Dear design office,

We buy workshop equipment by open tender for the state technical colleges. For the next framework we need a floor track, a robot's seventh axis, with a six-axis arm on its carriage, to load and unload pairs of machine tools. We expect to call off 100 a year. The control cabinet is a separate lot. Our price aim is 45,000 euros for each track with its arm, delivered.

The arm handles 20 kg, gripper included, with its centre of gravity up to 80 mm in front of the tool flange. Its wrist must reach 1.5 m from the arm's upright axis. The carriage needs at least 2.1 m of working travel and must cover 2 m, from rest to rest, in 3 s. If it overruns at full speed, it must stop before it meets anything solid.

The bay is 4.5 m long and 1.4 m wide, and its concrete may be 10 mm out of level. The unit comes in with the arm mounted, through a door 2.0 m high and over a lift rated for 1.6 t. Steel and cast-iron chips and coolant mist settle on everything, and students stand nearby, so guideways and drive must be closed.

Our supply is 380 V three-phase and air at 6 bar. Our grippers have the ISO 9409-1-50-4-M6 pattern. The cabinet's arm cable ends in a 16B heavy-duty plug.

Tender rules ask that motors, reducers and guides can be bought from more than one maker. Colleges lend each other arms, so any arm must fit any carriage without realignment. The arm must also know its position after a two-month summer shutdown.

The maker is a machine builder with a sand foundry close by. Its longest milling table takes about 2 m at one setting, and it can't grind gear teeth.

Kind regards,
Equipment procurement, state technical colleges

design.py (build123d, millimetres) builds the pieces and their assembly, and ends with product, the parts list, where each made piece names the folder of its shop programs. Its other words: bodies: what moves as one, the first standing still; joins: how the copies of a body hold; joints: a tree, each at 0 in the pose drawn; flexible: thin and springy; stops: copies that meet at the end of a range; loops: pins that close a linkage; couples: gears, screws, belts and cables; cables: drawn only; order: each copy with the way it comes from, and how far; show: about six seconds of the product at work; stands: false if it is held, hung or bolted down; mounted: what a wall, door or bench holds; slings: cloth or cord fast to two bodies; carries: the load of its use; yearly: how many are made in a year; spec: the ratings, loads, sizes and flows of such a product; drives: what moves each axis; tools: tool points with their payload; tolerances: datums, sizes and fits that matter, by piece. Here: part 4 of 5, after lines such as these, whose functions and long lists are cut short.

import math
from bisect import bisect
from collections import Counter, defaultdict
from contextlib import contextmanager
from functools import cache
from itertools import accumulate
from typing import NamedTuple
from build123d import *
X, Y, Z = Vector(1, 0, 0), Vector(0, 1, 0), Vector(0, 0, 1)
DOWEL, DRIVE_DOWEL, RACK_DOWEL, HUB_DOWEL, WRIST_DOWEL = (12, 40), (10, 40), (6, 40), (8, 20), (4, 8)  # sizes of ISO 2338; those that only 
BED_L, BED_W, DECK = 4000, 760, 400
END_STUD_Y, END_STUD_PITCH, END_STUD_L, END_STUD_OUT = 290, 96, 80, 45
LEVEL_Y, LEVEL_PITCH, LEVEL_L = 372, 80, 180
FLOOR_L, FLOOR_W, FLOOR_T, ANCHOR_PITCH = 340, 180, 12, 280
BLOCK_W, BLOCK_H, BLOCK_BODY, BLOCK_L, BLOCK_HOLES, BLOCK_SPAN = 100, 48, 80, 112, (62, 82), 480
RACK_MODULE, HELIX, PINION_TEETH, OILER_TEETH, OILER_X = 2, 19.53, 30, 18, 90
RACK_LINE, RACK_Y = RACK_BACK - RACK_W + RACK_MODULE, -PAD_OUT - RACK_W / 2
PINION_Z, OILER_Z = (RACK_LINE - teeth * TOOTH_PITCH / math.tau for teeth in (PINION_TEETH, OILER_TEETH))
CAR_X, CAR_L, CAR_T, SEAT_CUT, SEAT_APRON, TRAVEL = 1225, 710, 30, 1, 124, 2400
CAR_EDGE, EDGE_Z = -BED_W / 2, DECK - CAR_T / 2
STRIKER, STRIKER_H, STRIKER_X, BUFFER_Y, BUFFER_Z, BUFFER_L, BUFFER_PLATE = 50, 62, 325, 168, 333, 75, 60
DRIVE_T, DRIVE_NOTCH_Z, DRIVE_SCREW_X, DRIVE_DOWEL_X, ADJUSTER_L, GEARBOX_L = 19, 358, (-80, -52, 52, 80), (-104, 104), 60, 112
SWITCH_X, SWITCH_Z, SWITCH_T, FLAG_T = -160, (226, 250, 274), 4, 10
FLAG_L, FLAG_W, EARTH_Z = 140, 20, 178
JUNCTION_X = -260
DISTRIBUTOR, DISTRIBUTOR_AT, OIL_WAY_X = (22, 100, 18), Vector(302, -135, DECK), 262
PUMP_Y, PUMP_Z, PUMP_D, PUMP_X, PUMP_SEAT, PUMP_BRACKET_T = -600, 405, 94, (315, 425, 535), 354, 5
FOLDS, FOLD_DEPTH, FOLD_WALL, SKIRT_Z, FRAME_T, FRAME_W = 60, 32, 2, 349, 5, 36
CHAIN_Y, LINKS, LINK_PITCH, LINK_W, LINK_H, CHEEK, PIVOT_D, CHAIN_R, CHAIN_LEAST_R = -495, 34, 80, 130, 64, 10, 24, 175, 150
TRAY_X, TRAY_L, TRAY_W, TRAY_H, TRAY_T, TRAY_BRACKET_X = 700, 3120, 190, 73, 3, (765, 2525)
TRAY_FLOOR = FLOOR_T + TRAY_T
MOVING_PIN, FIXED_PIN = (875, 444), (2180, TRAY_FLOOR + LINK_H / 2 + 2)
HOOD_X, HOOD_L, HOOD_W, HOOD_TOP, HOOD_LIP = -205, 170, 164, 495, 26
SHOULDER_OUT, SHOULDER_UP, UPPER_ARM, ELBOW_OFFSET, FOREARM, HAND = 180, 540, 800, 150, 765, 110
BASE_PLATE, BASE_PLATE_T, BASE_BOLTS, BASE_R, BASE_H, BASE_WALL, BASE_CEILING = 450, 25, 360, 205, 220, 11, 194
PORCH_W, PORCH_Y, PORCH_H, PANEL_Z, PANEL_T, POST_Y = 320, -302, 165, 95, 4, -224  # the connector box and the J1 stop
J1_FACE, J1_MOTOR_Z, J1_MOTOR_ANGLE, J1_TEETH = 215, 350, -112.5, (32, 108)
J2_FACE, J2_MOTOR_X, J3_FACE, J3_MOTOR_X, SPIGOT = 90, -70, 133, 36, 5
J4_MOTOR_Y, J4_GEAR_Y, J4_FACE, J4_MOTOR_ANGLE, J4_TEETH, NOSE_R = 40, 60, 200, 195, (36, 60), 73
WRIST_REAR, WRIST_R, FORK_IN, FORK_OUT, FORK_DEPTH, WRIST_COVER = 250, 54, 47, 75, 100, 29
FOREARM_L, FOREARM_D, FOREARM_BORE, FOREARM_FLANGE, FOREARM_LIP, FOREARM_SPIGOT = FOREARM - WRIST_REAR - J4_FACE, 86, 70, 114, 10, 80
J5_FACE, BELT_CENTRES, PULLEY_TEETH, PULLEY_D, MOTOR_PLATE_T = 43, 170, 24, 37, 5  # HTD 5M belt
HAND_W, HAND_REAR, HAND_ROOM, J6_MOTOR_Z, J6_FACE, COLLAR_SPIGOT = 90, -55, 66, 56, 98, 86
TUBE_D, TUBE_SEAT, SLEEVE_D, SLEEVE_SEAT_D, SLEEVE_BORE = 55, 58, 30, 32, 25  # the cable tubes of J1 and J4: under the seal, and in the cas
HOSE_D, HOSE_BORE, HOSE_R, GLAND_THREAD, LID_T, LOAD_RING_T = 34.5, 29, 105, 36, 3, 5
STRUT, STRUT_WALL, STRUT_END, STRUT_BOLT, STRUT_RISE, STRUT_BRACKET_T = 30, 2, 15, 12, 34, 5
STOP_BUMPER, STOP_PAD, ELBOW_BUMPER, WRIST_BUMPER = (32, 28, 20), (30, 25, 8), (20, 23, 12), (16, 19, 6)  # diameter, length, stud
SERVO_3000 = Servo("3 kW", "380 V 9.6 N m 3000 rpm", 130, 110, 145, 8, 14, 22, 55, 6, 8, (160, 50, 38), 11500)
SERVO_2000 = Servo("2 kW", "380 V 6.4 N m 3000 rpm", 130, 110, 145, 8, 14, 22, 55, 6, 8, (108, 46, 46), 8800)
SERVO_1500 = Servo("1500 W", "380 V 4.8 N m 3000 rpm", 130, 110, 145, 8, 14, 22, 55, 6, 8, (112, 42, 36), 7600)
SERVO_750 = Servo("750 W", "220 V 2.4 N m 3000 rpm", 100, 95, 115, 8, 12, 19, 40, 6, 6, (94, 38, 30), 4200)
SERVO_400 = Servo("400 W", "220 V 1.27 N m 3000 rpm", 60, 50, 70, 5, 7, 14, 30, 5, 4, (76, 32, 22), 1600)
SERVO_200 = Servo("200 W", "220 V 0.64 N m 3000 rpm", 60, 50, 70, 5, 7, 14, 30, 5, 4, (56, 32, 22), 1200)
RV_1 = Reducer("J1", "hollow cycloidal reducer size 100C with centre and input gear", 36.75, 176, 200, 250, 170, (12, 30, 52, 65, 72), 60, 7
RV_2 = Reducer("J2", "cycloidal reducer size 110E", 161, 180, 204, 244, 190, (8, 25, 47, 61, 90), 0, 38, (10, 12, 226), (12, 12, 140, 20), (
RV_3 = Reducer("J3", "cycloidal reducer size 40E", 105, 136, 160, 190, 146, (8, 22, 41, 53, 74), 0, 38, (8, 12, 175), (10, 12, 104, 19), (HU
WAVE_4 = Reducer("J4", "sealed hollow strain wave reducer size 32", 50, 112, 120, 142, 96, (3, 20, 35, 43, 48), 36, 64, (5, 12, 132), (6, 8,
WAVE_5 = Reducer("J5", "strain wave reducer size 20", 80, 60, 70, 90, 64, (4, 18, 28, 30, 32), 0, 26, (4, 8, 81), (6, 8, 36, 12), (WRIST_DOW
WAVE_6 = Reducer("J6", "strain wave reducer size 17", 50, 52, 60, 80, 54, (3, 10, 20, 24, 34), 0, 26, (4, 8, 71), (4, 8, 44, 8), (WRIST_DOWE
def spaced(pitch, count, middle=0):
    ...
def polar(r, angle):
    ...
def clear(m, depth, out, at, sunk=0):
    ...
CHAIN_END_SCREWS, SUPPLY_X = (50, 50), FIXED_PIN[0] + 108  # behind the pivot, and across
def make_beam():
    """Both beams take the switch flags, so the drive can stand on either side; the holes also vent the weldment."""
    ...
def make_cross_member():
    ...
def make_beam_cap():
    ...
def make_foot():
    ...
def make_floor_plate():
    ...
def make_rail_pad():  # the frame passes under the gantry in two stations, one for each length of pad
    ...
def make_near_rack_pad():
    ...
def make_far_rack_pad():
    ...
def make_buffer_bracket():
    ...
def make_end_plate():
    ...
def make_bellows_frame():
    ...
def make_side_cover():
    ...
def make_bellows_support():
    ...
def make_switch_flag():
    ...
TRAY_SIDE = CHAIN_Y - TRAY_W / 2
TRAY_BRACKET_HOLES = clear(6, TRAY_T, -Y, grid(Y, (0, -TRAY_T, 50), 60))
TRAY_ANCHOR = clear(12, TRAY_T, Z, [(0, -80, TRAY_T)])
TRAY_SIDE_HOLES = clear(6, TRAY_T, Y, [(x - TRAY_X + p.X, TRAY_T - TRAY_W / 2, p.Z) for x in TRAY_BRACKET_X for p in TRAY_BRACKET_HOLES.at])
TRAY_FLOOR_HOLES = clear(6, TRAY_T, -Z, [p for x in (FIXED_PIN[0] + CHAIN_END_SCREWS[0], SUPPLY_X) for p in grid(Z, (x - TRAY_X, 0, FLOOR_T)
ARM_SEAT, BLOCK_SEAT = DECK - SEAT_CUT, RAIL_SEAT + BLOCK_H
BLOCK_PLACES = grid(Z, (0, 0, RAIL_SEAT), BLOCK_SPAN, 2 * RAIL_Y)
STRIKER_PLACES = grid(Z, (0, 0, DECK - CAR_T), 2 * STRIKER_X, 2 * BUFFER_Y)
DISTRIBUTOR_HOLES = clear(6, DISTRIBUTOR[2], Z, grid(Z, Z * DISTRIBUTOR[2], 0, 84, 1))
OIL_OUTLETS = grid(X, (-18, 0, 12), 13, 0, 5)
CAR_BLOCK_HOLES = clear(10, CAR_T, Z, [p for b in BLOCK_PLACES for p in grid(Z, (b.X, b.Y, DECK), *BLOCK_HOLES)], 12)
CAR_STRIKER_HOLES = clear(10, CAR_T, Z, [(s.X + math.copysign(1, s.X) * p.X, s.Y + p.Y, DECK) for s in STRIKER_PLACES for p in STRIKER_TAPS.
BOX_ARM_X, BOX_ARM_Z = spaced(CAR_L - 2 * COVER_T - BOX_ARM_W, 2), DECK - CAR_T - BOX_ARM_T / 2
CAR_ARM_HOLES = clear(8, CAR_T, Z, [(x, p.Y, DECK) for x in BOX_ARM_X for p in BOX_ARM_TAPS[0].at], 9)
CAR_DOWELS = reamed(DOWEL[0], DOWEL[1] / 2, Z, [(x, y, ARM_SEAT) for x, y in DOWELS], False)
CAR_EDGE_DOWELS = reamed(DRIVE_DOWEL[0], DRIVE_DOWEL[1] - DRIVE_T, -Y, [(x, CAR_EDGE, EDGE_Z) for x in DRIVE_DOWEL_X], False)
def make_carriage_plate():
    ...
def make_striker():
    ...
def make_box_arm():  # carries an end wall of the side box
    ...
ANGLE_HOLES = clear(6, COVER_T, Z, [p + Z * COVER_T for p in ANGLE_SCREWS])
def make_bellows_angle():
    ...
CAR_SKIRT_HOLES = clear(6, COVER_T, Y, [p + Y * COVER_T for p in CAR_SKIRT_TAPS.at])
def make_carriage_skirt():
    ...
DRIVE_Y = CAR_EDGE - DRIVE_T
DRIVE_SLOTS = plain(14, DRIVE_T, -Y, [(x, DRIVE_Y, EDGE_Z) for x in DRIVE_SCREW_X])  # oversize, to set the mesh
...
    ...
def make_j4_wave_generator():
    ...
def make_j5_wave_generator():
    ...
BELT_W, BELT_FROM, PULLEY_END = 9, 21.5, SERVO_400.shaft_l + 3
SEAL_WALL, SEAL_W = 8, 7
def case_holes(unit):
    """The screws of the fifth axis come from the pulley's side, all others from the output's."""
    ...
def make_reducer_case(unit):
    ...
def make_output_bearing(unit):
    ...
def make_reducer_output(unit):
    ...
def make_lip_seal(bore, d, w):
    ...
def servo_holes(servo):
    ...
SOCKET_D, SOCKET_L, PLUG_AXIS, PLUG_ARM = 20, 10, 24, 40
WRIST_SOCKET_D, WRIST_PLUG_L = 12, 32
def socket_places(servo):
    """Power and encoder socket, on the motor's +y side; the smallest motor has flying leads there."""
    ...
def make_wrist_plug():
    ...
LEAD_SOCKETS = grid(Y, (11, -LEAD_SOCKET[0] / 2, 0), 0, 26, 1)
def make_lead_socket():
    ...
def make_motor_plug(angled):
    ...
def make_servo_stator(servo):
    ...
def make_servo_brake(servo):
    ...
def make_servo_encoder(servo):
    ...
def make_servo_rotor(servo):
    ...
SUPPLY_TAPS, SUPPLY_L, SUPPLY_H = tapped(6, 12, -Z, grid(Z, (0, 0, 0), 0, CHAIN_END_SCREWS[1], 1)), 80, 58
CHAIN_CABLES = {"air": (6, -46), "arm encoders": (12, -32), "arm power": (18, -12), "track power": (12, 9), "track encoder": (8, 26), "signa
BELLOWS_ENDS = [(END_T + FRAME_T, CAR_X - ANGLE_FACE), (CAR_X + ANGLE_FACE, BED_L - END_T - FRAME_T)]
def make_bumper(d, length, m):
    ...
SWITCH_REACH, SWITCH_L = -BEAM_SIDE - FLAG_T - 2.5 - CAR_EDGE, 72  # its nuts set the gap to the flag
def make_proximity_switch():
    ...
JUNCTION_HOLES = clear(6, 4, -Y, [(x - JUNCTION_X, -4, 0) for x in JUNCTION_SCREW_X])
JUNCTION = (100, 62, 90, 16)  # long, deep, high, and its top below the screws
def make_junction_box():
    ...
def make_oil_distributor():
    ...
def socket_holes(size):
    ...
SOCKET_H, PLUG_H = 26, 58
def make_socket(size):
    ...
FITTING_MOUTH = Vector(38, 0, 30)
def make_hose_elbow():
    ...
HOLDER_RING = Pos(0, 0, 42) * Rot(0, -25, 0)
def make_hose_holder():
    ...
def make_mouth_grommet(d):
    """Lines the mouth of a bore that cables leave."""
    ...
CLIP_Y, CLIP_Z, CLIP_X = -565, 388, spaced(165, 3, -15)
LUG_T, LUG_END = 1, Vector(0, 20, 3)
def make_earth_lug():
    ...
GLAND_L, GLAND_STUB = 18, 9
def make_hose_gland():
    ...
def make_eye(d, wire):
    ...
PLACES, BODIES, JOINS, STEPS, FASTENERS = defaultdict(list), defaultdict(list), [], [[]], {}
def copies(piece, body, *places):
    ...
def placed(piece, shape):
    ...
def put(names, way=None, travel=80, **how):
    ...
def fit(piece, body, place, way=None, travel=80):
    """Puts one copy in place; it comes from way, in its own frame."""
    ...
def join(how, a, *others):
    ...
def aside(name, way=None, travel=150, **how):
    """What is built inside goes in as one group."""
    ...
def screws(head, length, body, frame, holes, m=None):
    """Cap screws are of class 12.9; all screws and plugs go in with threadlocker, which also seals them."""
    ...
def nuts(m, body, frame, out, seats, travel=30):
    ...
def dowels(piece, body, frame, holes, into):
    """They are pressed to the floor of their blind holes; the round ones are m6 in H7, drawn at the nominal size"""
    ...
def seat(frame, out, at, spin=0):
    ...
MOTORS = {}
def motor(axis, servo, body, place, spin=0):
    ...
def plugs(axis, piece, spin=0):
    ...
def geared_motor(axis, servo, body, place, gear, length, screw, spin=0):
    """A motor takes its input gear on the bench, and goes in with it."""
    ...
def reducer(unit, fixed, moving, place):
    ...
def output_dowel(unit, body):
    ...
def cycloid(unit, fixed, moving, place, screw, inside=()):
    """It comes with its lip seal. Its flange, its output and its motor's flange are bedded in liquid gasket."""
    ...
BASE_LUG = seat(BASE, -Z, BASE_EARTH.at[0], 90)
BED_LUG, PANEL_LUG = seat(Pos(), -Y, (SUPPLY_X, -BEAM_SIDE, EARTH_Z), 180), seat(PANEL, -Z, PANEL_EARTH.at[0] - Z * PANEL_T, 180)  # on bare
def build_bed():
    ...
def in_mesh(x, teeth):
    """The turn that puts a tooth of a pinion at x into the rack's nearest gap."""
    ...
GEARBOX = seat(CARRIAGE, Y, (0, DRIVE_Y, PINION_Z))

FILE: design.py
def build_carriage():
    fit("Carriage plate", "carriage", CARRIAGE, Z)
    screws("Cap", 25, "carriage", CARRIAGE, CAR_BLOCK_HOLES)
    for p in STRIKER_PLACES:
        fit("Striker", "carriage", CARRIAGE * Pos(p) * Rot(0, 0, 180 * (p.X < 0)), X)
    screws("Cap", 35, "carriage", CARRIAGE, CAR_STRIKER_HOLES)
    put(copies("Box arm", "carriage", *(CARRIAGE * Pos(x, 0, 0) for x in BOX_ARM_X)), -Y, 100)
    screws("Cap", 35, "carriage", CARRIAGE, CAR_ARM_HOLES)
    for end in (CARRIAGE * Rot(0, 0, 180), CARRIAGE):
        fit("Bellows angle", "carriage", end, Z)
        screws("Button", 12, "carriage", end, ANGLE_HOLES)
    fit("Carriage skirt", "carriage", CARRIAGE, Y)
    screws("Button", 12, "carriage", CARRIAGE, CAR_SKIRT_HOLES)
    with aside("track drive", path=[[0, 0, -10], [0, -300, 0]]):
        fit("Reducer plate", "carriage", CARRIAGE)
        shaft, flange = GEARBOX * Rot(0, 0, in_mesh(CAR_X, PINION_TEETH)), GEARBOX * Pos(0, 0, -GEARBOX_L) * Rot(0, 0, 180)
        put([*copies("Gearbox case", "carriage", GEARBOX), *copies("Gearbox carrier", "pinion", shaft)], -Y, 100)
        screws("Cap", 25, "carriage", CARRIAGE, DRIVE_BOLTS)
        with aside("track motor", -Y):
            put(motor("track", SERVO_2000, "carriage", flange))
            fit("Gearbox sun", "track rotor", flange, Z)
            fit("Set screw", "track rotor", seat(flange, -X, SUN_SCREW.at[0] + X * 1.01), Z, 20)
        plugs("track", "Angled plug")
        screws("Cap", 25, "carriage", flange, servo_holes(SERVO_2000))
        fit("Track pinion", "pinion", pinion := shaft * Pos(0, 0, RACK_Y - DRIVE_Y), Z)
        screws("Cap", 25, "pinion", pinion, PINION_HOLE)
        axle = seat(CARRIAGE, Y, (OILER_X, CAR_EDGE, OILER_Z), in_mesh(CAR_X + OILER_X, OILER_TEETH))
        put([*copies("Oiler axle", "carriage", axle), *copies("Oiler pinion", "oiler", axle * Pos(0, 0, OILER_REACH))], Y, 40)
        fit("Pinion guard", "carriage", CARRIAGE, -Z, 110)
        for holes in GUARD_HOLES:
            screws("Button", 12, "carriage", CARRIAGE, holes)
    put(copies("Washer M12", "carriage", *(seat(CARRIAGE, -Y, p) for p in DRIVE_SLOTS.at)), -Y, 20)
    screws("Cap", 45, "carriage", CARRIAGE * Pos(0, -WASHER[2], 0), DRIVE_SLOTS, 12)
    fit("Adjusting block", "carriage", CARRIAGE, Z)
    screws("Cap", 35, "carriage", CARRIAGE, ADJUSTER_BOLTS)
    screws("Cap", 45, "carriage", CARRIAGE, ADJUSTER_DRAW)
    dowels("Drive dowel", "carriage", CARRIAGE, CAR_EDGE_DOWELS, "Carriage plate-1")
    with aside("switches", -Y):
        fit("Switch bracket", "carriage", CARRIAGE)
        put(copies("Proximity switch", "carriage", *(seat(CARRIAGE, Y, (SWITCH_X, CAR_EDGE + SWITCH_REACH - SWITCH_L, z)) for z in SWITCH_Z)), -Y)
        nuts(12, "carriage", CARRIAGE, Y, [(SWITCH_X, CAR_EDGE, z) for z in SWITCH_Z], 60)
        nuts(12, "carriage", CARRIAGE, -Y, [(SWITCH_X, CAR_EDGE - SWITCH_T, z) for z in SWITCH_Z], 40)
    screws("Button", 16, "carriage", CARRIAGE, SWITCH_BRACKET_HOLES)
    fit("Junction box", "carriage", junction := CARRIAGE * Pos(JUNCTION_X, CAR_EDGE, EDGE_Z), -Y)
    screws("Button", 16, "carriage", junction, JUNCTION_HOLES)
    fit("Oil distributor", "carriage", distributor := CARRIAGE * Pos(DISTRIBUTOR_AT), Z)
    screws("Cap", 30, "carriage", distributor, DISTRIBUTOR_HOLES)

def build_wrist():
    dowels("Wrist dowel", "forearm", WRIST, WRIST_DOWEL_HOLE, fit("Wrist body", "forearm", WRIST))
    put(copies("Wrist bumper", "forearm", *(seat(WRIST, Y, p) for p in WRIST_STOPS.at)), heading(WRIST, Y), 30)
    put(copies("Hand housing", "hand", TOOL), heading(WRIST, Y), 150)
    unit = seat(WRIST, -X, (-J5_FACE, 0, 0))
    names = reducer(WAVE_5, "forearm", "hand", unit)
    PLACES["J5 reducer output"] = [seat(TOOL, -X, (-J5_FACE, 0, 0))]
    with aside("J5 reducer", -X, 60):
        put([*names, *copies("J5 wave generator", "J5 input", unit)])
        output_dowel(WAVE_5, "hand")
    screws("Cap", 20, "forearm", unit, case_holes(WAVE_5))
    screws("Cap", 16, "hand", TOOL, HAND_BOLTS._replace(out=X, at=[p + X * HAND_WEB for p in HAND_BOLTS.at]))
    with aside("J6 drive", heading(TOOL, Z), 130):
        fit("Hand collar", "hand", TOOL)
        geared_motor("J6", SERVO_200, "hand", TOOL * Pos(0, 0, J6_MOTOR_Z) * Rot(0, 0, -90), "J6 wave generator", J6_INPUT, 16)
    screws("Cap", 25, "hand", TOOL, COLLAR_HOLES)
    unit = seat(TOOL, -Z, (0, 0, J6_FACE))
    put(reducer(WAVE_6, "hand", "flange", unit), heading(TOOL, Z), 40)
    screws("Cap", 16, "hand", unit, case_holes(WAVE_6))
    trunnion = fit("Trunnion", "hand", side := seat(TOOL, X, (HAND_W / 2, 0, 0)), Z)
    screws("Cap", 12, "hand", side, TRUNNION_HOLES)
    eye = side * Pos(0, 0, TRUNNION_SHOULDER)
    _, inner = put([*copies("Wrist bearing outer ring", "forearm", eye), *copies("Wrist bearing inner ring", "hand", eye)], X, 20)
    join("press", inner, trunnion)
    join("snap", fit("Circlip", "hand", side * Pos(0, 0, TRUNNION_GROOVE), Z, 20), trunnion)
    fit("Lead socket", "forearm", socket := WRIST * Pos(LEAD_SOCKET_AT), X)
    screws("Cap", 25, "forearm", socket, LEAD_SOCKET_HOLES)
    with aside("tool flange", heading(TOOL, Z), 80):
        dowels("Wrist dowel", "flange", TOOL, FLANGE_PINS[0], fit("Tool flange", "flange", TOOL))
    screws("Cap", 12, "flange", TOOL, FLANGE_BOLTS)
    fit("Hand cap", "hand", TOOL, -Z)
    screws("Cap", 12, "hand", TOOL, HAND_CAP_HOLES)
    plate, driven = seat(WRIST, -X, J5_MOTOR), seat(WRIST, -X, (-J5_SEAT, 0, 0))
    with aside("J5 motor", -X, 170):
        fit("Motor plate", "forearm", plate)
        put(motor("J5", SERVO_400, "forearm", flange := plate * Rot(0, 0, 90)), X, 50)
        screws("Cap", 12, "forearm", flange, servo_holes(SERVO_400))
    screws("Cap", 12, "forearm", WRIST, clear(4, MOTOR_PLATE_T, -X, [p - X * MOTOR_PLATE_T for p in MOTOR_PLATE_SCREWS]))
    shafts = ("J5 rotor", flange), ("J5 input", driven)
    with aside("J5 belt", -X, 30):  # the belt goes on with both pulleys in it
        for body, place in shafts:
            fit("Pulley", body, place, Z, 30)
        put(copies("Toothed belt", "forearm", driven * Pos(-BELT_CENTRES / 2, 0, BELT_FROM)), in_place="wound")
    for body, place in shafts:
        screws("Button", 10, body, place, input_hole(SERVO_400, PULLEY_END))
    plugs("J5", "Wrist plug")
    fit("Guide ring", "forearm", WRIST * Pos(GUIDE_RING_AT), Z)
    fit("Air coupling", "forearm", WRIST * Pos(AIR_FITTING_AT), Z)


def mesh_turn(teeth, toward, gap):
    """The least turn that points a tooth, or a gap, toward the mating gear."""
    return math.remainder(toward + gap * 180 / teeth, 360 / teeth)


HOSE_HOLDER = BASE * Pos(TURRET_ELBOW) * Rot(0, 0, 90 + HOLDER_TURN)
HOSE_ELBOWS = [UPPER * Pos(PORTS[0]) * Rot(0, 0, 180), UPPER * Pos(PORTS[1])]
BATTERY_COVER = BASE * Pos(HATCH_AT)
BOARD = BATTERY_COVER * Pos(0, 0, LID_T - STANDOFF) * Rot(180, 0, 0)
J6_PLUGS = [seat(WRIST, -Y, LEAD_SOCKET_AT + p) for p in LEAD_SOCKETS]


def grease_plugs(ports):
    for port in ports:
        fit("Set screw", "elbow", seat(ELBOW, port.out, port.at[0] - port.out), Z, 20)


def build_arm():
    for piece, p in zip(("Dowel", "Diamond dowel"), CAR_DOWELS.at):  # the lands stand square to the line between the two, so any arm fits any carriage
        dowels(piece, "carriage", CARRIAGE, CAR_DOWELS._replace(at=[p]), "Carriage plate-1")
    with aside("arm foot", Z):
        fit("Turret", "turret", BASE)
        join("press", "Turret-1", fit("Tube seal", "turret", seat(BASE, -Z, (0, 0, J1_ROOF + J1_SEAL[2])), Z, 110))  # drawn as it sits, without its oversize
        unit = BASE * Pos(0, 0, J1_FACE)
        cycloid(RV_1, "turret", "carriage", unit, 40, copies("J1 centre gear", "J1 input", unit * Rot(0, 0, mesh_turn(J1_TEETH[1], J1_MOTOR_ANGLE, True))))
        with aside("base", -Z):
            base = fit("Base", "carriage", BASE)
            dowels("Hub dowel", "carriage", BASE, BASE_HUB_DOWEL, base)
            join("press", base, fit("Cable tube", "carriage", seat(BASE, -Z, (0, 0, BASE_CEILING)), Z, 350))
            fit("Stop bumper", "carriage", BASE * Pos(0, POST_Y, BASE_H), Z)
        screws("Cap", 40, "carriage", BASE, BASE_OUTPUT_HOLES)
        screws("Button", 10, "carriage", BASE, J1_GREASE_OUTLET, J1_GREASE_OUTLET.d)
        fit("Earth lug", "carriage", BASE_LUG, Z, 30)
        screws("Button", 10, "carriage", BASE_LUG, clear(6, LUG_T, Z, [Z * LUG_T]))
        for out, z in ((-Z, BASE_CEILING - CABLE_TUBE.collar_t), (Z, BASE_CEILING + CABLE_TUBE.length)):
            join("glue", "Cable tube-1", fit("Tube grommet", "carriage", seat(BASE, out, Z * z), Z, 30))
    screws("Cap", 50, "carriage", BASE, BASE_BOLT_HOLES)
    with aside("battery", Z, 50):
        cover = fit("Battery cover", "carriage", BATTERY_COVER)
        join("press", cover, *put(copies("Standoff", "carriage", *(seat(BATTERY_COVER, -Z, p) for p in HATCH_STANDOFFS.at)), Z, 30))
        fit("Battery board", "carriage", BOARD, Z)
        screws("Cap", 8, "carriage", BOARD, BOARD_HOLES, 3)
    screws("Button", 10, "carriage", BATTERY_COVER, HATCH_HOLES)
    with aside("connector panel", -Y, 60):
        fit("Connector panel", "carriage", PANEL)
        for piece, (at, size) in zip(("Arm socket", "User socket"), PANEL_PORTS):
            fit(piece, "carriage", socket := PANEL * Pos(*at, PANEL_T), Z)
            screws("Button", 10, "carriage", socket, socket_holes(size))
        fit("Blanking plate", "carriage", blank := PANEL * Pos(*SPARE_PORT, PANEL_T), Z)
        screws("Button", 10, "carriage", blank, BLANK_HOLES)
        screws("Button", 12, "carriage", PANEL, PANEL_EARTH)
        fit("Earth lug", "carriage", PANEL_LUG, Z, 30)
        nuts(6, "carriage", PANEL_LUG, Z, [Z * LUG_T])
    screws("Button", 12, "carriage", PANEL, PANEL_HOLES)
    screws("Button", 10, "turret", BASE, J1_GREASE_PORTS, J1_GREASE_PORTS.d)
    geared_motor("J1", SERVO_2000, "turret", seat(BASE, -Z, J1_MOTOR), "J1 input gear", J1_INPUT, 25, mesh_turn(J1_TEETH[0], 180 - J1_MOTOR_ANGLE, False))
    plugs("J1", "Angled plug", 180)
    put(copies("Lifting eye", "turret", *(BASE * Pos(p) * Rot(0, 0, 90 * (p.X > 0)) for p in EYES)), Z, 30)
    for face in STOP_FACES:
        fit("Stop pad", "turret", BASE * face.location, Z, 30)
    cycloid(RV_2, "turret", "upper arm", seat(BASE, -X, SHOULDER + X * J2_FACE), 40)
    PLACES["J2 reducer output"] = [seat(UPPER, -Z, (0, 0, J2_FACE))]
    output_dowel(RV_2, "upper arm")
    screws("Button", 10, "turret", BASE, J2_GREASE_PORTS, J2_GREASE_PORTS.d)
    geared_motor("J2", SERVO_3000, "turret", seat(BASE, X, SHOULDER + X * J2_MOTOR_X, 90), "J2 input gear", J2_INPUT, 25)
    plugs("J2", "Angled plug", 180)
    fit("Hose holder", "turret", HOSE_HOLDER, Z)
    screws("Cap", 16, "turret", HOSE_HOLDER, FITTING_HOLES)
    with aside("upper arm", X):
        fit("Upper arm", "upper arm", UPPER)
        for piece, p in zip(("Stop bumper", "Elbow bumper"), ARM_BUMPERS):
            fit(piece, "upper arm", seat(UPPER, -Z, p), Z, 40)
    fit("Shoulder load ring", "upper arm", hub := UPPER * Pos(0, 0, J2_FACE + HUB_WEB), Z)
    screws("Cap", 45, "upper arm", hub, load_ring_holes(RV_2))
    with aside("elbow", -X):
        housing = fit("Elbow housing", "elbow", ELBOW)
        join("press", housing, fit("Cable sleeve", "elbow", seat(ELBOW, -Y, SLEEVE_SEAT.at), Z, 300))  # on a tubular anvil in the empty gear chamber
        grease_plugs(J3_GREASE_PORTS)
        cycloid(RV_3, "elbow", "upper arm", seat(ELBOW, -X, (J3_FACE, 0, 0)), 35)
        PLACES["J3 reducer output"] = [seat(UPPER, -Z, (UPPER_ARM, 0, J3_FACE))]
        output_dowel(RV_3, "upper arm")
        geared_motor("J3", SERVO_1500, "elbow", seat(ELBOW, X, (J3_MOTOR_X, 0, 0), -90), "J3 input gear", J3_INPUT, 25)
        plugs("J3", "Angled plug", 180)
    fit("Elbow load ring", "upper arm", hub := UPPER * Pos(UPPER_ARM, 0, J3_FACE + HUB_WEB), Z)
    screws("Cap", 45, "upper arm", hub, load_ring_holes(RV_3))
    screws("Cap", 16, "upper arm", UPPER, GREASE_PORTS, GREASE_PORTS.d)
    for piece, (x, _, _, well, level) in zip(("Shoulder cover", "Elbow cover"), HUBS):
        fit(piece, "upper arm", cover := UPPER * Pos(x, 0, level), Z)
        screws("Button", 12, "upper arm", cover, hub_cover_holes(well))
    for place in HOSE_ELBOWS:
        fit("Hose elbow", "upper arm", place, Z)
        screws("Cap", 16, "upper arm", place, FITTING_HOLES)
    forward, unit = heading(ELBOW, Y), seat(ELBOW, -Y, J4_AXIS + Y * J4_FACE)
    with aside("J4 reducer", forward):
        wheel = seat(ELBOW, Y, J4_AXIS + Y * J4_GEAR_Y, spin := mesh_turn(J4_TEETH[1], -J4_MOTOR_ANGLE, True))
        put([*reducer(WAVE_4, "elbow", "forearm", unit), *copies("J4 wave generator", "J4 input", unit * Rot(0, 0, -spin))])
        fit("J4 wheel", "J4 input", wheel, -Z)
        screws("Cap", 16, "J4 input", wheel, WHEEL_HOLES)
        join("press", "J4 wheel-1", fit("Sleeve seal", "J4 input", seat(wheel, -Z, Z * J4_SEAL[2]), Z, 30))  # drawn as it sits, without its oversize
        output_dowel(WAVE_4, "forearm")
    screws("Cap", 25, "elbow", unit, case_holes(WAVE_4))
    join("glue", "Cable sleeve-1", fit("Sleeve grommet", "elbow", seat(ELBOW, Y, SLEEVE_SEAT.at + Y * SLEEVE_L), Z, 50))
    grease_plugs(J4_GREASE_PORTS)  # the chamber takes the same fluid grease as the cycloidal reducers; the reducer's and the motor's flange are bedded in liquid gasket
    flange, spin = seat(ELBOW, Y, J4_MOTOR, -90), mesh_turn(J4_TEETH[0], 270 - J4_MOTOR_ANGLE, False)
    with aside("J4 motor", -forward, 60):
        put(motor("J4", SERVO_750, "elbow", flange, spin))
        fit("J4 pinion", "J4 rotor", flange * Rot(0, 0, spin), Z)
        fit("End washer", "J4 rotor", flange * Pos(0, 0, PINION_TO), Z)
        screws("Button", 16, "J4 rotor", flange, clear(6, LID_T, Z, [(0, 0, PINION_TO + LID_T)]))
    screws("Cap", 25, "elbow", flange, servo_holes(SERVO_750))
    plugs("J4", "Straight plug")
    fit("Elbow box", "elbow", ELBOW, -Y, 200)
    screws("Button", 12, "elbow", ELBOW, ELBOW_BOX_HOLES)
    for out, y in ((-Y, J4_MOTOR_Y - BOX_WALL), (Y, CASE_FRONT)):
        join("glue", "Elbow housing-1", fit("Elbow grommet", "elbow", seat(ELBOW, out, (J3_CABLE_WAY.X, y, J3_CABLE_WAY.Z)), Z, 30))
    fit("Hose gland", "elbow", seat(ELBOW, X, GLAND_AT), Z)
    join("glue", "Cable sleeve-1", fit("Sleeve grommet", "elbow", seat(ELBOW, -Y, J4_AXIS + Y * (J4_MOTOR_Y - BOX_WALL)), Z, 20))
    fit("Elbow lid", "elbow", ELBOW, -Y)
    screws("Button", 10, "elbow", ELBOW, LID_HOLES)
    fit("Forearm", "forearm", tube := seat(ELBOW, Y, J4_AXIS + Y * (J4_FACE + FOREARM_L / 2)), Z)
    screws("Cap", 20, "forearm", tube, FOREARM_HOLES[0])
    with aside("wrist", forward):
        build_wrist()
    screws("Cap", 20, "forearm", tube, FOREARM_HOLES[1])
    put(copies("Wrist plug", "forearm", *J6_PLUGS), -forward, 20)
    for side in (-1, 1):
        fit("Wrist cover", "forearm", cover := seat(WRIST, X * side, (side * FORK_OUT, 0, 0)), Z)
        screws("Cap", 25, "forearm", cover, WRIST_COVER_HOLES)


def chain_pins(travel):
    """The chain's pivots, from the carriage round the loop to the tray."""
    start = complex(MOVING_PIN[0] + travel, MOVING_PIN[1])

    def pins(centre):
        away = start - centre
        touch = math.atan2(away.imag, away.real) + math.acos(CHAIN_R / abs(away))
        straight, arc = math.sqrt(abs(away) ** 2 - CHAIN_R**2), CHAIN_R * (1.5 * math.pi - touch)

        def along(s):
            turn = min(max(s - straight, 0), arc)
            return centre + complex(*polar(1, math.degrees(touch + turn / CHAIN_R))) * complex(CHAIN_R, s - straight - turn)

        run = [0]
        for _ in range(LINKS):
            s = run[-1] + LINK_PITCH
            for _ in range(4):
                s += LINK_PITCH - abs(along(s) - along(run[-1]))
            run.append(s)
        return [along(s) for s in run]

    centre = complex(start.real - 3 * CHAIN_R, FIXED_PIN[1] + CHAIN_R)
    for _ in range(8):
        centre += (FIXED_PIN[0] - pins(centre)[-1].real) / 2
    return pins(centre)


def chain_angles(travel):
    """Each link's heading, from 180 degrees on the upper run to 360 in the tray."""
    pins = chain_pins(travel)
    return [(math.degrees(math.atan2((b - a).imag, (b - a).real)) - 90) % 360 + 90 for a, b in zip(pins, pins[1:])]


def chain_bends(travel):
    angles = [180, *chain_angles(travel)]
    return [b - a for a, b in zip(angles, angles[1:])]


LINK_PLACES = [Pos(p.real, CHAIN_Y, p.imag) * Rot(0, -a, 0) for p, a in zip(chain_pins(0), chain_angles(0))]
LINK_BODIES = [f"link {k + 1}" for k in range(LINKS)]
BOX_LUG = seat(CARRIAGE, Z, HOOD_HOLES.at[0], 90)  # on bare metal
MOVING_END, FIXED_END = (Pos(x, CHAIN_Y, z) for x, z in (MOVING_PIN, FIXED_PIN))


def build_chain():
    tray = Pos(TRAY_X, CHAIN_Y, 0)
    fit("Box floor", "carriage", CARRIAGE, -Y, 450)
    screws("Button", 12, "carriage", CARRIAGE, BOX_FLOOR_HOLES[0])
    with aside("side box", Z, 220):
        fit("Side box", "carriage", CARRIAGE)
        put(copies("Box bar", "carriage", *(CARRIAGE * Pos(x, 0, 0) for x in BOX_BAR_X)), -Z)
        for holes in BOX_BAR_HOLES:
            screws("Button", 12, "carriage", CARRIAGE, holes)
        fit("Pump bracket", "carriage", CARRIAGE * Pos(0, PUMP_Y, 0), X)
        screws("Button", 16, "carriage", CARRIAGE, PUMP_WALL_HOLES)
        nuts(6, "carriage", CARRIAGE, -X, BOX_PUMP_HOLES.at)
        pump = CARRIAGE * Pos(0, PUMP_Y, PUMP_Z)
        put([*copies("Oil pump", "carriage", pump), *copies("Oil reservoir", "carriage", pump)], Z)
        screws("Button", 16, "carriage", CARRIAGE, PUMP_FOOT_HOLES)
        join("glue", "Side box-1", *put(copies("Cable clip", "carriage", *(CARRIAGE * Pos(x, CLIP_Y, CLIP_Z) for x in CLIP_X)), -Z, 30))
        fit("Edge grommet", "carriage", CARRIAGE * Pos(CABLE_WAY_AT), Z, 20)
        put([*copies("Chain moving end", "carriage", MOVING_END), *copies("Cable clamp", "carriage", MOVING_END)], Z)
        screws("Button", 12, "carriage", CARRIAGE, BOX_CHAIN_HOLES)
        fit("Chain hood", "carriage", CARRIAGE * Pos(HOOD_X, CHAIN_Y, 0), Z, 100)
        fit("Earth lug", "carriage", BOX_LUG, Z, 30)
        screws("Button", 12, "carriage", CARRIAGE, HOOD_HOLES._replace(at=[HOOD_HOLES.at[0] + Z * LUG_T, *HOOD_HOLES.at[1:]]))
        nuts(6, "carriage", CARRIAGE, -Z, BOX_HOOD_HOLES.at)
    screws("Button", 12, "carriage", CARRIAGE, BOX_HOLES)
    for holes in (*BOX_ARM_HOLES, BOX_FLOOR_HOLES[1]):
        screws("Button", 12, "carriage", CARRIAGE, holes)
    fit("Grommet", "carriage", seat(CARRIAGE, -X, GROMMET_AT), Z, 20)
    with aside("tray", -Y, 400):
        fit("Chain tray", "frame", tray)
        brackets = [Pos(x, TRAY_SIDE, 0) for x in TRAY_BRACKET_X]
        put(copies("Tray bracket", "frame", *brackets), -Y)
        screws("Button", 12, "frame", tray, TRAY_SIDE_HOLES)
        nuts(6, "frame", Pos(), -Y, [point(b, p) for b in brackets for p in TRAY_BRACKET_HOLES.at])
        fit("Supply connector", "frame", Pos(SUPPLY_X, CHAIN_Y, TRAY_FLOOR), Z)
        put([*copies("Chain fixed end", "frame", FIXED_END), *copies("Cable clamp", "frame", FIXED_END)], Z)
        screws("Button", 12, "frame", tray, TRAY_FLOOR_HOLES)
    put(copies("Tray anchor", "frame", *(b * Pos(TRAY_ANCHOR.at[0]) for b in brackets)), Z, 30)
    for body, place in zip(LINK_BODIES, LINK_PLACES):
        put(copies("Chain link", body, place), in_place="opened")


def close_up():
    for piece, (at, _) in zip(("Arm plug", "User socket cap"), PANEL_PORTS):
        fit(piece, "carriage", PANEL * Pos(*at, PANEL_T + SOCKET_H), Z, 30)
    for k, (piece, (start, _)) in enumerate(zip(("Near bellows", "Far bellows"), BELLOWS_ENDS), 1):
        join("glue", fit(piece, "carriage", Pos(start, 0, 0), Z), f"Bellows frame-{k}", f"Bellows angle-{k}")  # by hook-and-loop tape, which peels off for service
    for body, place in zip(("carriage", "turret", "forearm"), STRUT_FEET):
        with aside(f"strut bracket on the {body}", heading(place, Z), 20):
            join("weld", fit("Strut bracket", body, place), fit("Weld nut", body, seat(place, X, STRUT_NUT_AT), Z, 20))
        screws("Button", 16, body, place, STRUT_BRACKET_HOLES)
    for piece, ends in (("Long strut", LONG_STRUT), ("Short strut", SHORT_STRUT)):
        place, body, holes = Plane((ends[0] + ends[1]) / 2, X, ends[1] - ends[0]).location, piece.lower(), strut_holes(ends)
        with aside(body, -X, 500):
            tube = fit(piece, body, place)
            join("weld", tube, *put(copies("Strut bush", body, *(seat(place, -X, p) for p in holes.at)), -X, 60))
        for end, p in zip(STRUT_ENDS, ends):
            screws("Cap", 55, f"{body} {end} bolt", Pos(p), clear(STRUT_BOLT, STRUT, -X, [X * (-STRUT / 2 - STRUT_BUSH.collar_t)]))


build_bed()
build_carriage()
build_arm()
build_chain()
close_up()


# Cables, hoses and oil lines


def via(body, frame, radius, *points):
    """Corners of a cable's way; a corner on a joint's axis names the links before and after it."""
    return [((body, body) if isinstance(body, str) else body, point(frame, p), radius) for p in points]


def rounded(corners):
    """The places and headings at which a cable enters and leaves each bend."""
    legs = [b[1] - a[1] for a, b in zip(corners, corners[1:])]
    cuts = [0, *(max(r * math.tan(math.radians(a.get_angle(b) / 2)), 1) for (_, _, r), a, b in zip(corners[1:], legs, legs[1:])), 0]
    for (left, start, _), (entered, end, _), leg, first, last in zip(corners, corners[1:], legs, cuts, cuts[1:]):
        along = leg.normalized()
        share = min(1, (leg.length - 1) / max(first + last, 1))
        yield [left[1], tuple(start + along * first * share), tuple(along)]
        yield [entered[0], tuple(end - along * last * share), tuple(along)]


def cable(d, finish, *corners, before=()):
    return {"d": d, "finish": finish, "through": [*before, *rounded(sum(corners, []))]}


def on_carriage(radius, *points):
    return via("carriage", CARRIAGE, radius, *points)


def in_elbow(*points):
    return via("elbow", ELBOW, 27, *points)


def into_plug(axis, k, radius):
    return via(MOTORS[axis]["on"], MOTORS[axis]["plugs"][k], radius, (PLUG_ARM + radius + 2, 0, PLUG_AXIS), (PLUG_ARM, 0, PLUG_AXIS))


def chain_cable(name, finish, *corners):
    d, y = CHAIN_CABLES[name]
    links = [[body, tuple(point(place, (LINK_PITCH / 2, y, 0))), tuple(heading(place, -X))] for body, place in zip(LINK_BODIES, LINK_PLACES)]
    supply = ["frame", (SUPPLY_X - SUPPLY_L / 2, CHAIN_Y + y, FIXED_PIN[1]), (-1, 0, 0)]
    return cable(d, finish, on_carriage(0, (MOVING_PIN[0] - CAR_X + 35, CHAIN_Y + y, MOVING_PIN[1])), *corners, before=[supply, *links[::-1]])


def arm_supply(name, finish, x):
    plug = Vector(MAIN_PLUG[0] + x, PORCH_Y - PANEL_T - SOCKET_H - PLUG_H, ARM_SEAT + PANEL_Z + MAIN_PLUG[1])
    return chain_cable(name, finish, on_carriage(58, (HOOD_X + 25, CHAIN_Y + CHAIN_CABLES[name][1], MOVING_PIN[1]), (plug.X, CHAIN_Y + CHAIN_CABLES[name][1], plug.Z), plug))


def down_into_box(name, z):
    d, y = CHAIN_CABLES[name]
    return on_carriage(3.5 * d, (HOOD_X + 50, CHAIN_Y + y, MOVING_PIN[1]), (HOOD_X + 50, CHAIN_Y + y, z))


def oil_line(outlet, turn, *points):
    """It drops through the carriage, and is clipped to its underside from where it turns across"""
    start = outlet + DISTRIBUTOR_AT
    return cable(4, OIL, on_carriage(13, start, *((OIL_WAY_X, start.Y, z) for z in (start.Z, SKIRT_Z + 4)), (turn, start.Y, OIL_Z), *points))


def block_oil_line(outlet, place):
    side = math.copysign(1, place.X)
    nipple = place + (-side * (BLOCK_L / 2 + 8), 0, 36)
    turn = nipple.X - side * 30
    return oil_line(outlet, turn, (turn, place.Y, OIL_Z), nipple)


def up_the_base(x, z, across):
    """From the back of the arm's socket to the foot of the cable tube."""
    start = SOCKET_BACK + (x, 0, z)
    return via("carriage", BASE, 50, start, start + Y * 70, (*across, start.Z))


def turret_lead(axis, k, d, x, across, *points):
    return cable(d, PALE, up_the_base(x, 8 - 16 * k, across), via("turret", BASE, 3.5 * d, (*across, 392 + 14 * k), *points), into_plug(axis, k, 5 * d))


def core(name, *corners):
    """One of the leads that lie side by side in the harness to the elbow: the first in the middle, the others round it."""
    k, (_, *round_it) = list(LEADS).index(name), LEADS.values()
    u, v = polar(9 * (k > 0), 360 * (sum(round_it[:k]) - LEADS[name] / 2) / sum(round_it) + LAY)
    own = [(HARNESS[0][0], HARNESS[0][1] + (u, 0, v), 0)]
    for (_, before, _), (bodies, here, radius), (_, after, _) in zip(HARNESS, HARNESS[1:], HARNESS[2:]):
        a, b, start = (here - before).normalized(), (after - here).normalized(), own[-1][1]
        corner = start + a * ((here - start).dot(a + b) / a.dot(a + b))
        inward = (corner - here).dot((b - a * a.dot(b)).normalized()) if a.get_angle(b) > 1 else 0
        own.append((bodies, corner, max(radius - inward, 3 * LEADS[name])))
    return cable(LEADS[name], AIR if name == "air" else DARK, own, *corners)


def wrist_lead(name, angle, *corners):
    """It turns round in the elbow box, and lies at this angle in the sleeve."""
    x, z = polar(6, angle)
    return core(name, in_elbow(J4_AXIS + (x, BOX_TURN + x, z), J4_AXIS + (x, J4_FACE, z)), in_wrist((x, -WRIST_REAR - 70, z)), *corners)


def in_wrist(*points):
    return via("forearm", WRIST, 21, *points)


def into_wrist_plug(plug):
    return via("forearm", plug, 21, Z * (WRIST_PLUG_L + 25), Z * WRIST_PLUG_L)


def j6_lead(name, angle, socket, plug):
    x, _, z = LEAD_SOCKET_AT + socket
    return wrist_lead(name, angle, in_wrist((0, -WRIST_REAR - 20, z), (0, -211, z), (x, -211, z)), into_wrist_plug(plug))


def j6_flying_lead(name, socket, root, x):
    """It lies in a loose turn under the cover, which winds up and unwinds as J5 swings"""
    start = LEAD_SOCKET_AT + socket + Y * LEAD_SOCKET[0]
    loop = [(x, *polar(LEAD_LOOP_R, a)) for a in spaced(40, 6)]
    return cable(LEADS[name], DARK, in_wrist(start, start + Y * 12, *loop), via("hand", MOTORS["J6"]["place"], 21, (root.X, x, root.Z), root))


LEADS = {"J4 power": 9, "J3 power": 9, "J3 encoder": 6, "J4 encoder": 6, "J5 power": 7, "J5 encoder": 6, "air": 6, "J6 power": 7, "J6 encoder": 6}  # diameters
LEAD_LOOP_R, LEAD_LOOP_X = 46, (FORK_OUT + 13, FORK_OUT + 20)
LAY, BOX_TURN, DUTIES = 0, -5, ("power", "encoder")
PALE, DARK, POWER, FEEDBACK, AIR, HOSE = "#e6e2d6 rubber", "black rubber", "#2a2623 rubber", "#232826 rubber", "#26303c plastic", "#cdc3ac plastic"
EARTH, OIL, OIL_Z, OILER_LANE = "#9ab52c plastic", "white plastic", DECK - CAR_T - 2.2, DRIVE_W / 2 + 8
SOCKET_BACK = Vector(MAIN_PLUG[0], PORCH_Y - PANEL_T + 14, PANEL_Z + MAIN_PLUG[1])
JUNCTION_FRONT, JUNCTION_FLOOR = CAR_EDGE - JUNCTION[1], EDGE_Z - JUNCTION[2] - JUNCTION[3]
# J2 takes the ends of its 575 mm hose 493 apart at most
SHOULDER_HOSE = [*via("turret", HOSE_HOLDER * HOLDER_RING, HOSE_R, (12, 0, 0), (45, 0, 0)), *via("turret", BASE, HOSE_R, (228, 186, 380)),
                 *via(("turret", "upper arm"), BASE, HOSE_R, (270, 188, 556)), *via("upper arm", HOSE_ELBOWS[0], HOSE_R, FITTING_MOUTH + X * 27, FITTING_MOUTH)]
ELBOW_HOSE = [*via("upper arm", HOSE_ELBOWS[1], HOSE_R, FITTING_MOUTH, FITTING_MOUTH + X * 67), *via(("upper arm", "elbow"), ELBOW, HOSE_R, (495, -27, 0)),
              *via("elbow", ELBOW, HOSE_R, GLAND_AT + X * 210, GLAND_AT + X * GLAND_L)]

HARNESS = [
    *up_the_base(20, 0, (7, 0)),
    *via("turret", BASE, 32, (7, 0, 398), (76, -12, 398), (70, -128, 372)),
    *via("turret", HOSE_HOLDER * HOLDER_RING, 32, (-62, 0, 0)),
    *SHOULDER_HOSE[1:-1],
    *via("upper arm", UPPER, 27, PORTS[0] + Z * FITTING_MOUTH.Z, *(p - Z * 50 for p in PORTS), PORTS[1] + Z * FITTING_MOUTH.Z),
    *ELBOW_HOSE[1:-1],
    *in_elbow(*((DUCT_AT.X - 4, y, GLAND_AT.Z) for y in (GLAND_AT.Y, BOX_TURN)), (35, BOX_TURN, ELBOW_OFFSET)),
]
CABLES = [
    arm_supply("arm power", POWER, -18),
    arm_supply("arm encoders", FEEDBACK, 3),
    arm_supply("air", AIR, 20),
    *(chain_cable(name, finish, down_into_box(name, 352), on_carriage(42, (HOOD_X + 50, plug.position.Y, 356)), into_plug("track", k, 42))
      for k, (name, finish, plug) in enumerate(zip(("track power", "track encoder"), (POWER, FEEDBACK), MOTORS["track"]["plugs"]))),
    chain_cable("signals", DARK, down_into_box("signals", 375), on_carriage(28, (HOOD_X + 50, -415, 325), (JUNCTION_X + JUNCTION[0] / 2, -415, 325))),
    *(cable(4, DARK, on_carriage(14, (SWITCH_X, CAR_EDGE + SWITCH_REACH - SWITCH_L - 8, z), (SWITCH_X, -430, z), (x, -430, z - 25), (x, -430, JUNCTION_FLOOR)))
      for x, z in zip(spaced(25, 3, JUNCTION_X), SWITCH_Z)),
    cable(5, DARK, on_carriage(25, (JUNCTION_X, JUNCTION_FRONT, 330), (JUNCTION_X, CLIP_Y, 330), (-200, CLIP_Y, CLIP_Z), (180, CLIP_Y, CLIP_Z), (260, PUMP_Y - 4, PUMP_Z), (PUMP_X[0] - 12, PUMP_Y - 4, PUMP_Z))),
    cable(6, "#505154 rubber", via("carriage", BOX_LUG, 0, LUG_END), on_carriage(35, (-375, -590, 410), (-465, -560, 285), Vector(GROMMET_AT) - X * 60, (JUNCTION_X - JUNCTION[0] / 2, *GROMMET_AT[1:]))),  # earth
    cable(6, OIL, on_carriage(25, *((x, PUMP_Y + 4, PUMP_Z) for x in (PUMP_X[0] - 12, 255)), (350, -420, 414), (350, -300, 414), *(DISTRIBUTOR_AT + (0, -DISTRIBUTOR[1] / 2 - y, 9) for y in (55, 0)))),
    oil_line(OIL_OUTLETS[1], OILER_LANE, (OILER_LANE, DRIVE_Y - 10, OIL_Z), (OILER_X, DRIVE_Y - 45, OILER_Z), (OILER_X, CAR_EDGE - 14, OILER_Z)),
    *(block_oil_line(OIL_OUTLETS[k], place) for k, place in zip((2, 3, 0, 4), BLOCK_PLACES)),
    cable(5, DARK, via("carriage", PANEL, 20, *((USER_PLUG[0], USER_PLUG[1] - 10, z) for z in (PANEL_T - 14, -55)), *((MAIN_PLUG[0] + 37, MAIN_PLUG[1] + 8, z) for z in (-55, PANEL_T - 14)))),
    cable(3, DARK, via("carriage", BATTERY_COVER, 9, (*BOARD_PLUG, LID_T - STANDOFF - BOARD_T), *((x, y, 5 - WELL[2]) for x, y in (BOARD_PLUG, (-20, -16), (36, -16), (36, 3), (-8, 3), (-8, 22)))),
          via("carriage", BASE, 9, WELL_OUTLET.at[0] + Z * 10, WELL_OUTLET.at[0] - Z * 45, SOCKET_BACK + (4, 0, 12))),  # its slack lies in the well
    cable(4, EARTH, via("carriage", BASE_LUG, 14, LUG_END, LUG_END + Y * 17, LUG_END + (0, 17, 90)), via("carriage", BASE, 14, SOCKET_BACK + (-19, 70, 14), SOCKET_BACK + (-19, 0, 14))),
    cable(4, EARTH, via("frame", BED_LUG, 20, LUG_END, LUG_END + Y * 35), via("frame", Pos(SUPPLY_X, CHAIN_Y + 50, 0), 20, Z * (EARTH_Z - LUG_END.Y - 35), Z * (TRAY_FLOOR + SUPPLY_H))),
    cable(4, EARTH, via("carriage", PANEL_LUG, 14, LUG_END, LUG_END + Y * 17, LUG_END + (0, 17, 32)), via("carriage", PANEL, 14, *((MAIN_PLUG[0] + 37, MAIN_PLUG[1], z) for z in (-35, PANEL_T - 14)))),
    turret_lead("J1", 0, 9, -30, (-9, -13), (-135, -22, 375), (-150, -110, 345)),
    turret_lead("J1", 1, 7, -30, (-16, -6), (-125, -16, 400), (-130, -110, 430)),
    turret_lead("J2", 0, 9, -8, (-15, 4), (-130, -12, 392), (-165, 50, 378), (-211, 91, 415)),
    turret_lead("J2", 1, 7, -8, (-9, 13), (-130, -25, 425), (-185, 60, 415), (-249, 91, 405)),
    cable(HOSE_D, HOSE, SHOULDER_HOSE),
    cable(HOSE_D, HOSE, ELBOW_HOSE),
    *(core(f"J3 {duty}", in_elbow(*((J3_CABLE_WAY.X, y, J3_CABLE_WAY.Z + z) for y in (BOX_TURN, 140 + z)), (J3_CABLE_WAY.X, 140 + z, 68 - z), (-20, 140 + z, 68 - z)), into_plug("J3", k, 27))
      for k, (duty, z) in enumerate(zip(DUTIES, (-3, 4.5)))),
    *(core(f"J4 {duty}", via("elbow", plug, 27, Z * (PLUG_AXIS + 45), Z * PLUG_AXIS)) for duty, plug in zip(DUTIES, MOTORS["J4"]["plugs"])),
    *(wrist_lead(f"J5 {duty}", angle, into_wrist_plug(plug)) for duty, angle, plug in zip(DUTIES, (190, 334), MOTORS["J5"]["plugs"])),
    *(j6_lead(f"J6 {duty}", *way) for duty, *way in zip(DUTIES, (118, 262), LEAD_SOCKETS, J6_PLUGS)),
    *(j6_flying_lead(f"J6 {duty}", *ends) for duty, *ends in zip(DUTIES, LEAD_SOCKETS, socket_places(SERVO_200)[::-1], LEAD_LOOP_X)),
    wrist_lead("air", 46, via("forearm", WRIST, 18, (8, -WRIST_REAR - 20, 20), (8, -228, 20), (AIR_FITTING_AT.X, AIR_FITTING_AT.Y, 20), AIR_FITTING_AT - Z * 12)),
]

if __name__ == "__main__":
    assembly = Compound(children=[
        *placed("Floor plate", make_floor_plate()),  # Floor plate
        *placed("Floor anchor", make_anchor(16, FLOOR_T)),  # Floor anchor
        *placed("Levelling stud", make_stud(20, LEVEL_L)),  # Levelling stud
        *placed("Beam", make_beam()),  # Beam
        *placed("Cross member", make_cross_member()),  # Cross member
        *placed("Beam cap", make_beam_cap()),  # Beam cap
        *placed("Buffer bracket", make_buffer_bracket()),  # Buffer bracket
        PLACES["Near rack pad"][0] * make_near_rack_pad(),  # Near rack pad-1
        PLACES["Far rack pad"][0] * make_far_rack_pad(),  # Far rack pad-1
        *placed("Foot", make_foot()),  # Foot
        *placed("Rail pad", make_rail_pad()),  # Rail pad
        *placed("Rail", make_rail()),  # Rail
        *placed("Rack", make_rack()),  # Rack
        *placed("Switch flag", make_switch_flag()),  # Switch flag
        *placed("Earth lug", make_earth_lug()),  # Earth lug
        *placed("End buffer", make_bumper(50, BUFFER_L, 10)),  # End buffer
        *placed("Bellows support", make_bellows_support()),  # Bellows support
        *placed("Side cover", make_side_cover()),  # Side cover
        *placed("Runner block", make_runner_block()),  # Runner block
        *placed("End stud", make_stud(20, END_STUD_L)),  # End stud
        *placed("End plate", make_end_plate()),  # End plate
        *placed("Bellows frame", make_bellows_frame()),  # Bellows frame
        PLACES["Carriage plate"][0] * make_carriage_plate(),  # Carriage plate-1
        *placed("Striker", make_striker()),  # Striker
        *placed("Box arm", make_box_arm()),  # Box arm
        *placed("Bellows angle", make_bellows_angle()),  # Bellows angle
        PLACES["Carriage skirt"][0] * make_carriage_skirt(),  # Carriage skirt-1
        PLACES["Reducer plate"][0] * make_reducer_plate(),  # Reducer plate-1
        PLACES["Gearbox case"][0] * make_gearbox_case(),  # Gearbox case-1
        PLACES["Gearbox carrier"][0] * make_gearbox_carrier(),  # Gearbox carrier-1
        *placed("Servo 2 kW stator", make_servo_stator(SERVO_2000)),  # Servo 2 kW stator
        *placed("Servo 2 kW brake", make_servo_brake(SERVO_2000)),  # Servo 2 kW brake
        *placed("Servo 2 kW encoder", make_servo_encoder(SERVO_2000)),  # Servo 2 kW encoder
        *placed("Servo 2 kW rotor", make_servo_rotor(SERVO_2000)),  # Servo 2 kW rotor
        PLACES["Gearbox sun"][0] * make_gearbox_sun(),  # Gearbox sun-1
        *placed("Set screw", make_stud(6, 10)),  # Set screw
        *placed("Angled plug", make_motor_plug(angled=True)),  # Angled plug
        PLACES["Track pinion"][0] * make_track_pinion(),  # Track pinion-1
        PLACES["Oiler axle"][0] * make_oiler_axle(),  # Oiler axle-1
        PLACES["Oiler pinion"][0] * make_oiler_pinion(),  # Oiler pinion-1
        PLACES["Pinion guard"][0] * make_pinion_guard(),  # Pinion guard-1
        PLACES["Adjusting block"][0] * make_adjusting_block(),  # Adjusting block-1
        PLACES["Switch bracket"][0] * make_switch_bracket(),  # Switch bracket-1
        *placed("Proximity switch", make_proximity_switch()),  # Proximity switch
        PLACES["Junction box"][0] * make_junction_box(),  # Junction box-1
        PLACES["Oil distributor"][0] * make_oil_distributor(),  # Oil distributor-1
        PLACES["Dowel"][0] * make_dowel(*DOWEL),  # Dowel-1
        PLACES["Diamond dowel"][0] * make_diamond_dowel(*DOWEL),  # Diamond dowel-1
        *placed("Rack dowel", make_dowel(*RACK_DOWEL)),  # Rack dowel
        *placed("Drive dowel", make_dowel(*DRIVE_DOWEL)),  # Drive dowel
        *placed("Hub dowel", make_diamond_dowel(*HUB_DOWEL)),  # Hub dowel
        *placed("Wrist dowel", make_diamond_dowel(*WRIST_DOWEL)),  # Wrist dowel
        *placed("Washer M12", make_ring(*WASHER)),  # Washer M12
        PLACES["Turret"][0] * make_turret(),  # Turret-1
        PLACES["Tube seal"][0] * make_lip_seal(*J1_SEAL),  # Tube seal-1
        PLACES["J1 centre gear"][0] * make_j1_centre_gear(),  # J1 centre gear-1
        PLACES["J1 lip seal"][0] * make_lip_seal(RV_1.output, RV_1.output + 2 * SEAL_WALL, SEAL_W),  # J1 lip seal-1
        PLACES["J1 reducer case"][0] * make_reducer_case(RV_1),  # J1 reducer case-1
        PLACES["J1 output bearing"][0] * make_output_bearing(RV_1),  # J1 output bearing-1
        PLACES["J1 reducer output"][0] * make_reducer_output(RV_1),  # J1 reducer output-1
        PLACES["Base"][0] * make_base(),  # Base-1
        *placed("Stop bumper", make_bumper(*STOP_BUMPER)),  # Stop bumper
        *placed("Stop pad", make_bumper(*STOP_PAD)),  # Stop pad
        PLACES["Elbow bumper"][0] * make_bumper(*ELBOW_BUMPER),  # Elbow bumper-1
        *placed("Wrist bumper", make_bumper(*WRIST_BUMPER)),  # Wrist bumper
        PLACES["Cable tube"][0] * make_cable_tube(),  # Cable tube-1
        *placed("Tube grommet", make_mouth_grommet(CABLE_TUBE.bore)),  # Tube grommet
        PLACES["Connector panel"][0] * make_connector_panel(),  # Connector panel-1
        *placed("Standoff", make_ring(3, 4.2, STANDOFF)),  # Standoff
        PLACES["Battery board"][0] * make_battery_board(),  # Battery board-1
        PLACES["Battery cover"][0] * make_battery_cover(),  # Battery cover-1
        PLACES["Arm socket"][0] * make_socket(MAIN_SIZE),  # Arm socket-1
        PLACES["User socket"][0] * make_socket(USER_SIZE),  # User socket-1
        PLACES["Blanking plate"][0] * make_blanking_plate(),  # Blanking plate-1
        PLACES["J1 input gear"][0] * make_j1_input_gear(),  # J1 input gear-1
        *placed("Lifting eye", make_eye(45, 10)),  # Lifting eye
        PLACES["J2 lip seal"][0] * make_lip_seal(RV_2.output, RV_2.output + 2 * SEAL_WALL, SEAL_W),  # J2 lip seal-1
        PLACES["J2 reducer case"][0] * make_reducer_case(RV_2),  # J2 reducer case-1
        PLACES["J2 output bearing"][0] * make_output_bearing(RV_2),  # J2 output bearing-1
        PLACES["J2 reducer output"][0] * make_reducer_output(RV_2),  # J2 reducer output-1
        PLACES["Servo 3 kW stator"][0] * make_servo_stator(SERVO_3000),  # Servo 3 kW stator-1
        PLACES["Servo 3 kW brake"][0] * make_servo_brake(SERVO_3000),  # Servo 3 kW brake-1
        PLACES["Servo 3 kW encoder"][0] * make_servo_encoder(SERVO_3000),  # Servo 3 kW encoder-1
        PLACES["Servo 3 kW rotor"][0] * make_servo_rotor(SERVO_3000),  # Servo 3 kW rotor-1
        PLACES["J2 input gear"][0] * make_j2_input_gear(),  # J2 input gear-1
        PLACES["Hose holder"][0] * make_hose_holder(),  # Hose holder-1
        PLACES["Upper arm"][0] * make_upper_arm(),  # Upper arm-1
        PLACES["Shoulder load ring"][0] * make_shoulder_load_ring(),  # Shoulder load ring-1
        PLACES["Elbow housing"][0] * make_elbow_housing(),  # Elbow housing-1
        PLACES["J3 lip seal"][0] * make_lip_seal(RV_3.output, RV_3.output + 2 * SEAL_WALL, SEAL_W),  # J3 lip seal-1
        PLACES["J3 reducer case"][0] * make_reducer_case(RV_3),  # J3 reducer case-1
        PLACES["J3 output bearing"][0] * make_output_bearing(RV_3),  # J3 output bearing-1
        PLACES["J3 reducer output"][0] * make_reducer_output(RV_3),  # J3 reducer output-1
        PLACES["Servo 1500 W stator"][0] * make_servo_stator(SERVO_1500),  # Servo 1500 W stator-1
        PLACES["Servo 1500 W brake"][0] * make_servo_brake(SERVO_1500),  # Servo 1500 W brake-1
        PLACES["Servo 1500 W encoder"][0] * make_servo_encoder(SERVO_1500),  # Servo 1500 W encoder-1
        PLACES["Servo 1500 W rotor"][0] * make_servo_rotor(SERVO_1500),  # Servo 1500 W rotor-1
        PLACES["J3 input gear"][0] * make_j3_input_gear(),  # J3 input gear-1
        PLACES["Elbow load ring"][0] * make_elbow_load_ring(),  # Elbow load ring-1
        PLACES["Shoulder cover"][0] * make_shoulder_cover(),  # Shoulder cover-1
        PLACES["Elbow cover"][0] * make_elbow_cover(),  # Elbow cover-1
        *placed("Hose elbow", make_hose_elbow()),  # Hose elbow
        PLACES["J4 reducer case"][0] * make_reducer_case(WAVE_4),  # J4 reducer case-1
        PLACES["J4 output bearing"][0] * make_output_bearing(WAVE_4),  # J4 output bearing-1
        PLACES["J4 reducer output"][0] * make_reducer_output(WAVE_4),  # J4 reducer output-1
        PLACES["J4 wave generator"][0] * make_j4_wave_generator(),  # J4 wave generator-1
        PLACES["J4 wheel"][0] * make_j4_wheel(),  # J4 wheel-1
        PLACES["Cable sleeve"][0] * make_cable_sleeve(),  # Cable sleeve-1
        PLACES["Sleeve seal"][0] * make_lip_seal(*J4_SEAL),  # Sleeve seal-1
        *placed("Sleeve grommet", make_mouth_grommet(SLEEVE_BORE)),  # Sleeve grommet
        PLACES["Servo 750 W stator"][0] * make_servo_stator(SERVO_750),  # Servo 750 W stator-1
        PLACES["Servo 750 W brake"][0] * make_servo_brake(SERVO_750),  # Servo 750 W brake-1
        PLACES["Servo 750 W encoder"][0] * make_servo_encoder(SERVO_750),  # Servo 750 W encoder-1
        PLACES["Servo 750 W rotor"][0] * make_servo_rotor(SERVO_750),  # Servo 750 W rotor-1
        PLACES["J4 pinion"][0] * make_j4_pinion(),  # J4 pinion-1
        PLACES["End washer"][0] * make_end_washer(),  # End washer-1
        *placed("Straight plug", make_motor_plug(angled=False)),  # Straight plug
        PLACES["Elbow box"][0] * make_elbow_box(),  # Elbow box-1
        *placed("Elbow grommet", make_mouth_grommet(GROMMET_D)),  # Elbow grommet
        PLACES["Hose gland"][0] * make_hose_gland(),  # Hose gland-1
        PLACES["Elbow lid"][0] * make_elbow_lid(),  # Elbow lid-1
        PLACES["Forearm"][0] * make_forearm(),  # Forearm-1
        PLACES["Wrist body"][0] * make_wrist_body(),  # Wrist body-1
        PLACES["Hand housing"][0] * make_hand_housing(),  # Hand housing-1
        PLACES["J5 reducer case"][0] * make_reducer_case(WAVE_5),  # J5 reducer case-1
        PLACES["J5 output bearing"][0] * make_output_bearing(WAVE_5),  # J5 output bearing-1
        PLACES["J5 reducer output"][0] * make_reducer_output(WAVE_5),  # J5 reducer output-1
        PLACES["J5 wave generator"][0] * make_j5_wave_generator(),  # J5 wave generator-1
        PLACES["Wrist bearing outer ring"][0] * make_bearing_ring(inner=False),  # Wrist bearing outer ring-1
        PLACES["Wrist bearing inner ring"][0] * make_bearing_ring(inner=True),  # Wrist bearing inner ring-1
        PLACES["Circlip"][0] * make_circlip(),  # Circlip-1
        PLACES["Hand collar"][0] * make_hand_collar(),  # Hand collar-1
        PLACES["Servo 200 W stator"][0] * make_servo_stator(SERVO_200),  # Servo 200 W stator-1
        PLACES["Servo 200 W brake"][0] * make_servo_brake(SERVO_200),  # Servo 200 W brake-1
        PLACES["Servo 200 W encoder"][0] * make_servo_encoder(SERVO_200),  # Servo 200 W encoder-1
        PLACES["Servo 200 W rotor"][0] * make_servo_rotor(SERVO_200),  # Servo 200 W rotor-1
        PLACES["J6 wave generator"][0] * make_j6_wave_generator(),  # J6 wave generator-1
        PLACES["J6 reducer case"][0] * make_reducer_case(WAVE_6),  # J6 reducer case-1
        PLACES["J6 output bearing"][0] * make_output_bearing(WAVE_6),  # J6 output bearing-1
        PLACES["J6 reducer output"][0] * make_reducer_output(WAVE_6),  # J6 reducer output-1
        PLACES["Trunnion"][0] * make_trunnion(),  # Trunnion-1
        PLACES["Lead socket"][0] * make_lead_socket(),  # Lead socket-1
        *placed("Wrist plug", make_wrist_plug()),  # Wrist plug
        PLACES["Tool flange"][0] * make_tool_flange(),  # Tool flange-1
        PLACES["Hand cap"][0] * make_hand_cap(),  # Hand cap-1
        PLACES["Motor plate"][0] * make_motor_plate(),  # Motor plate-1
        PLACES["Servo 400 W stator"][0] * make_servo_stator(SERVO_400),  # Servo 400 W stator-1
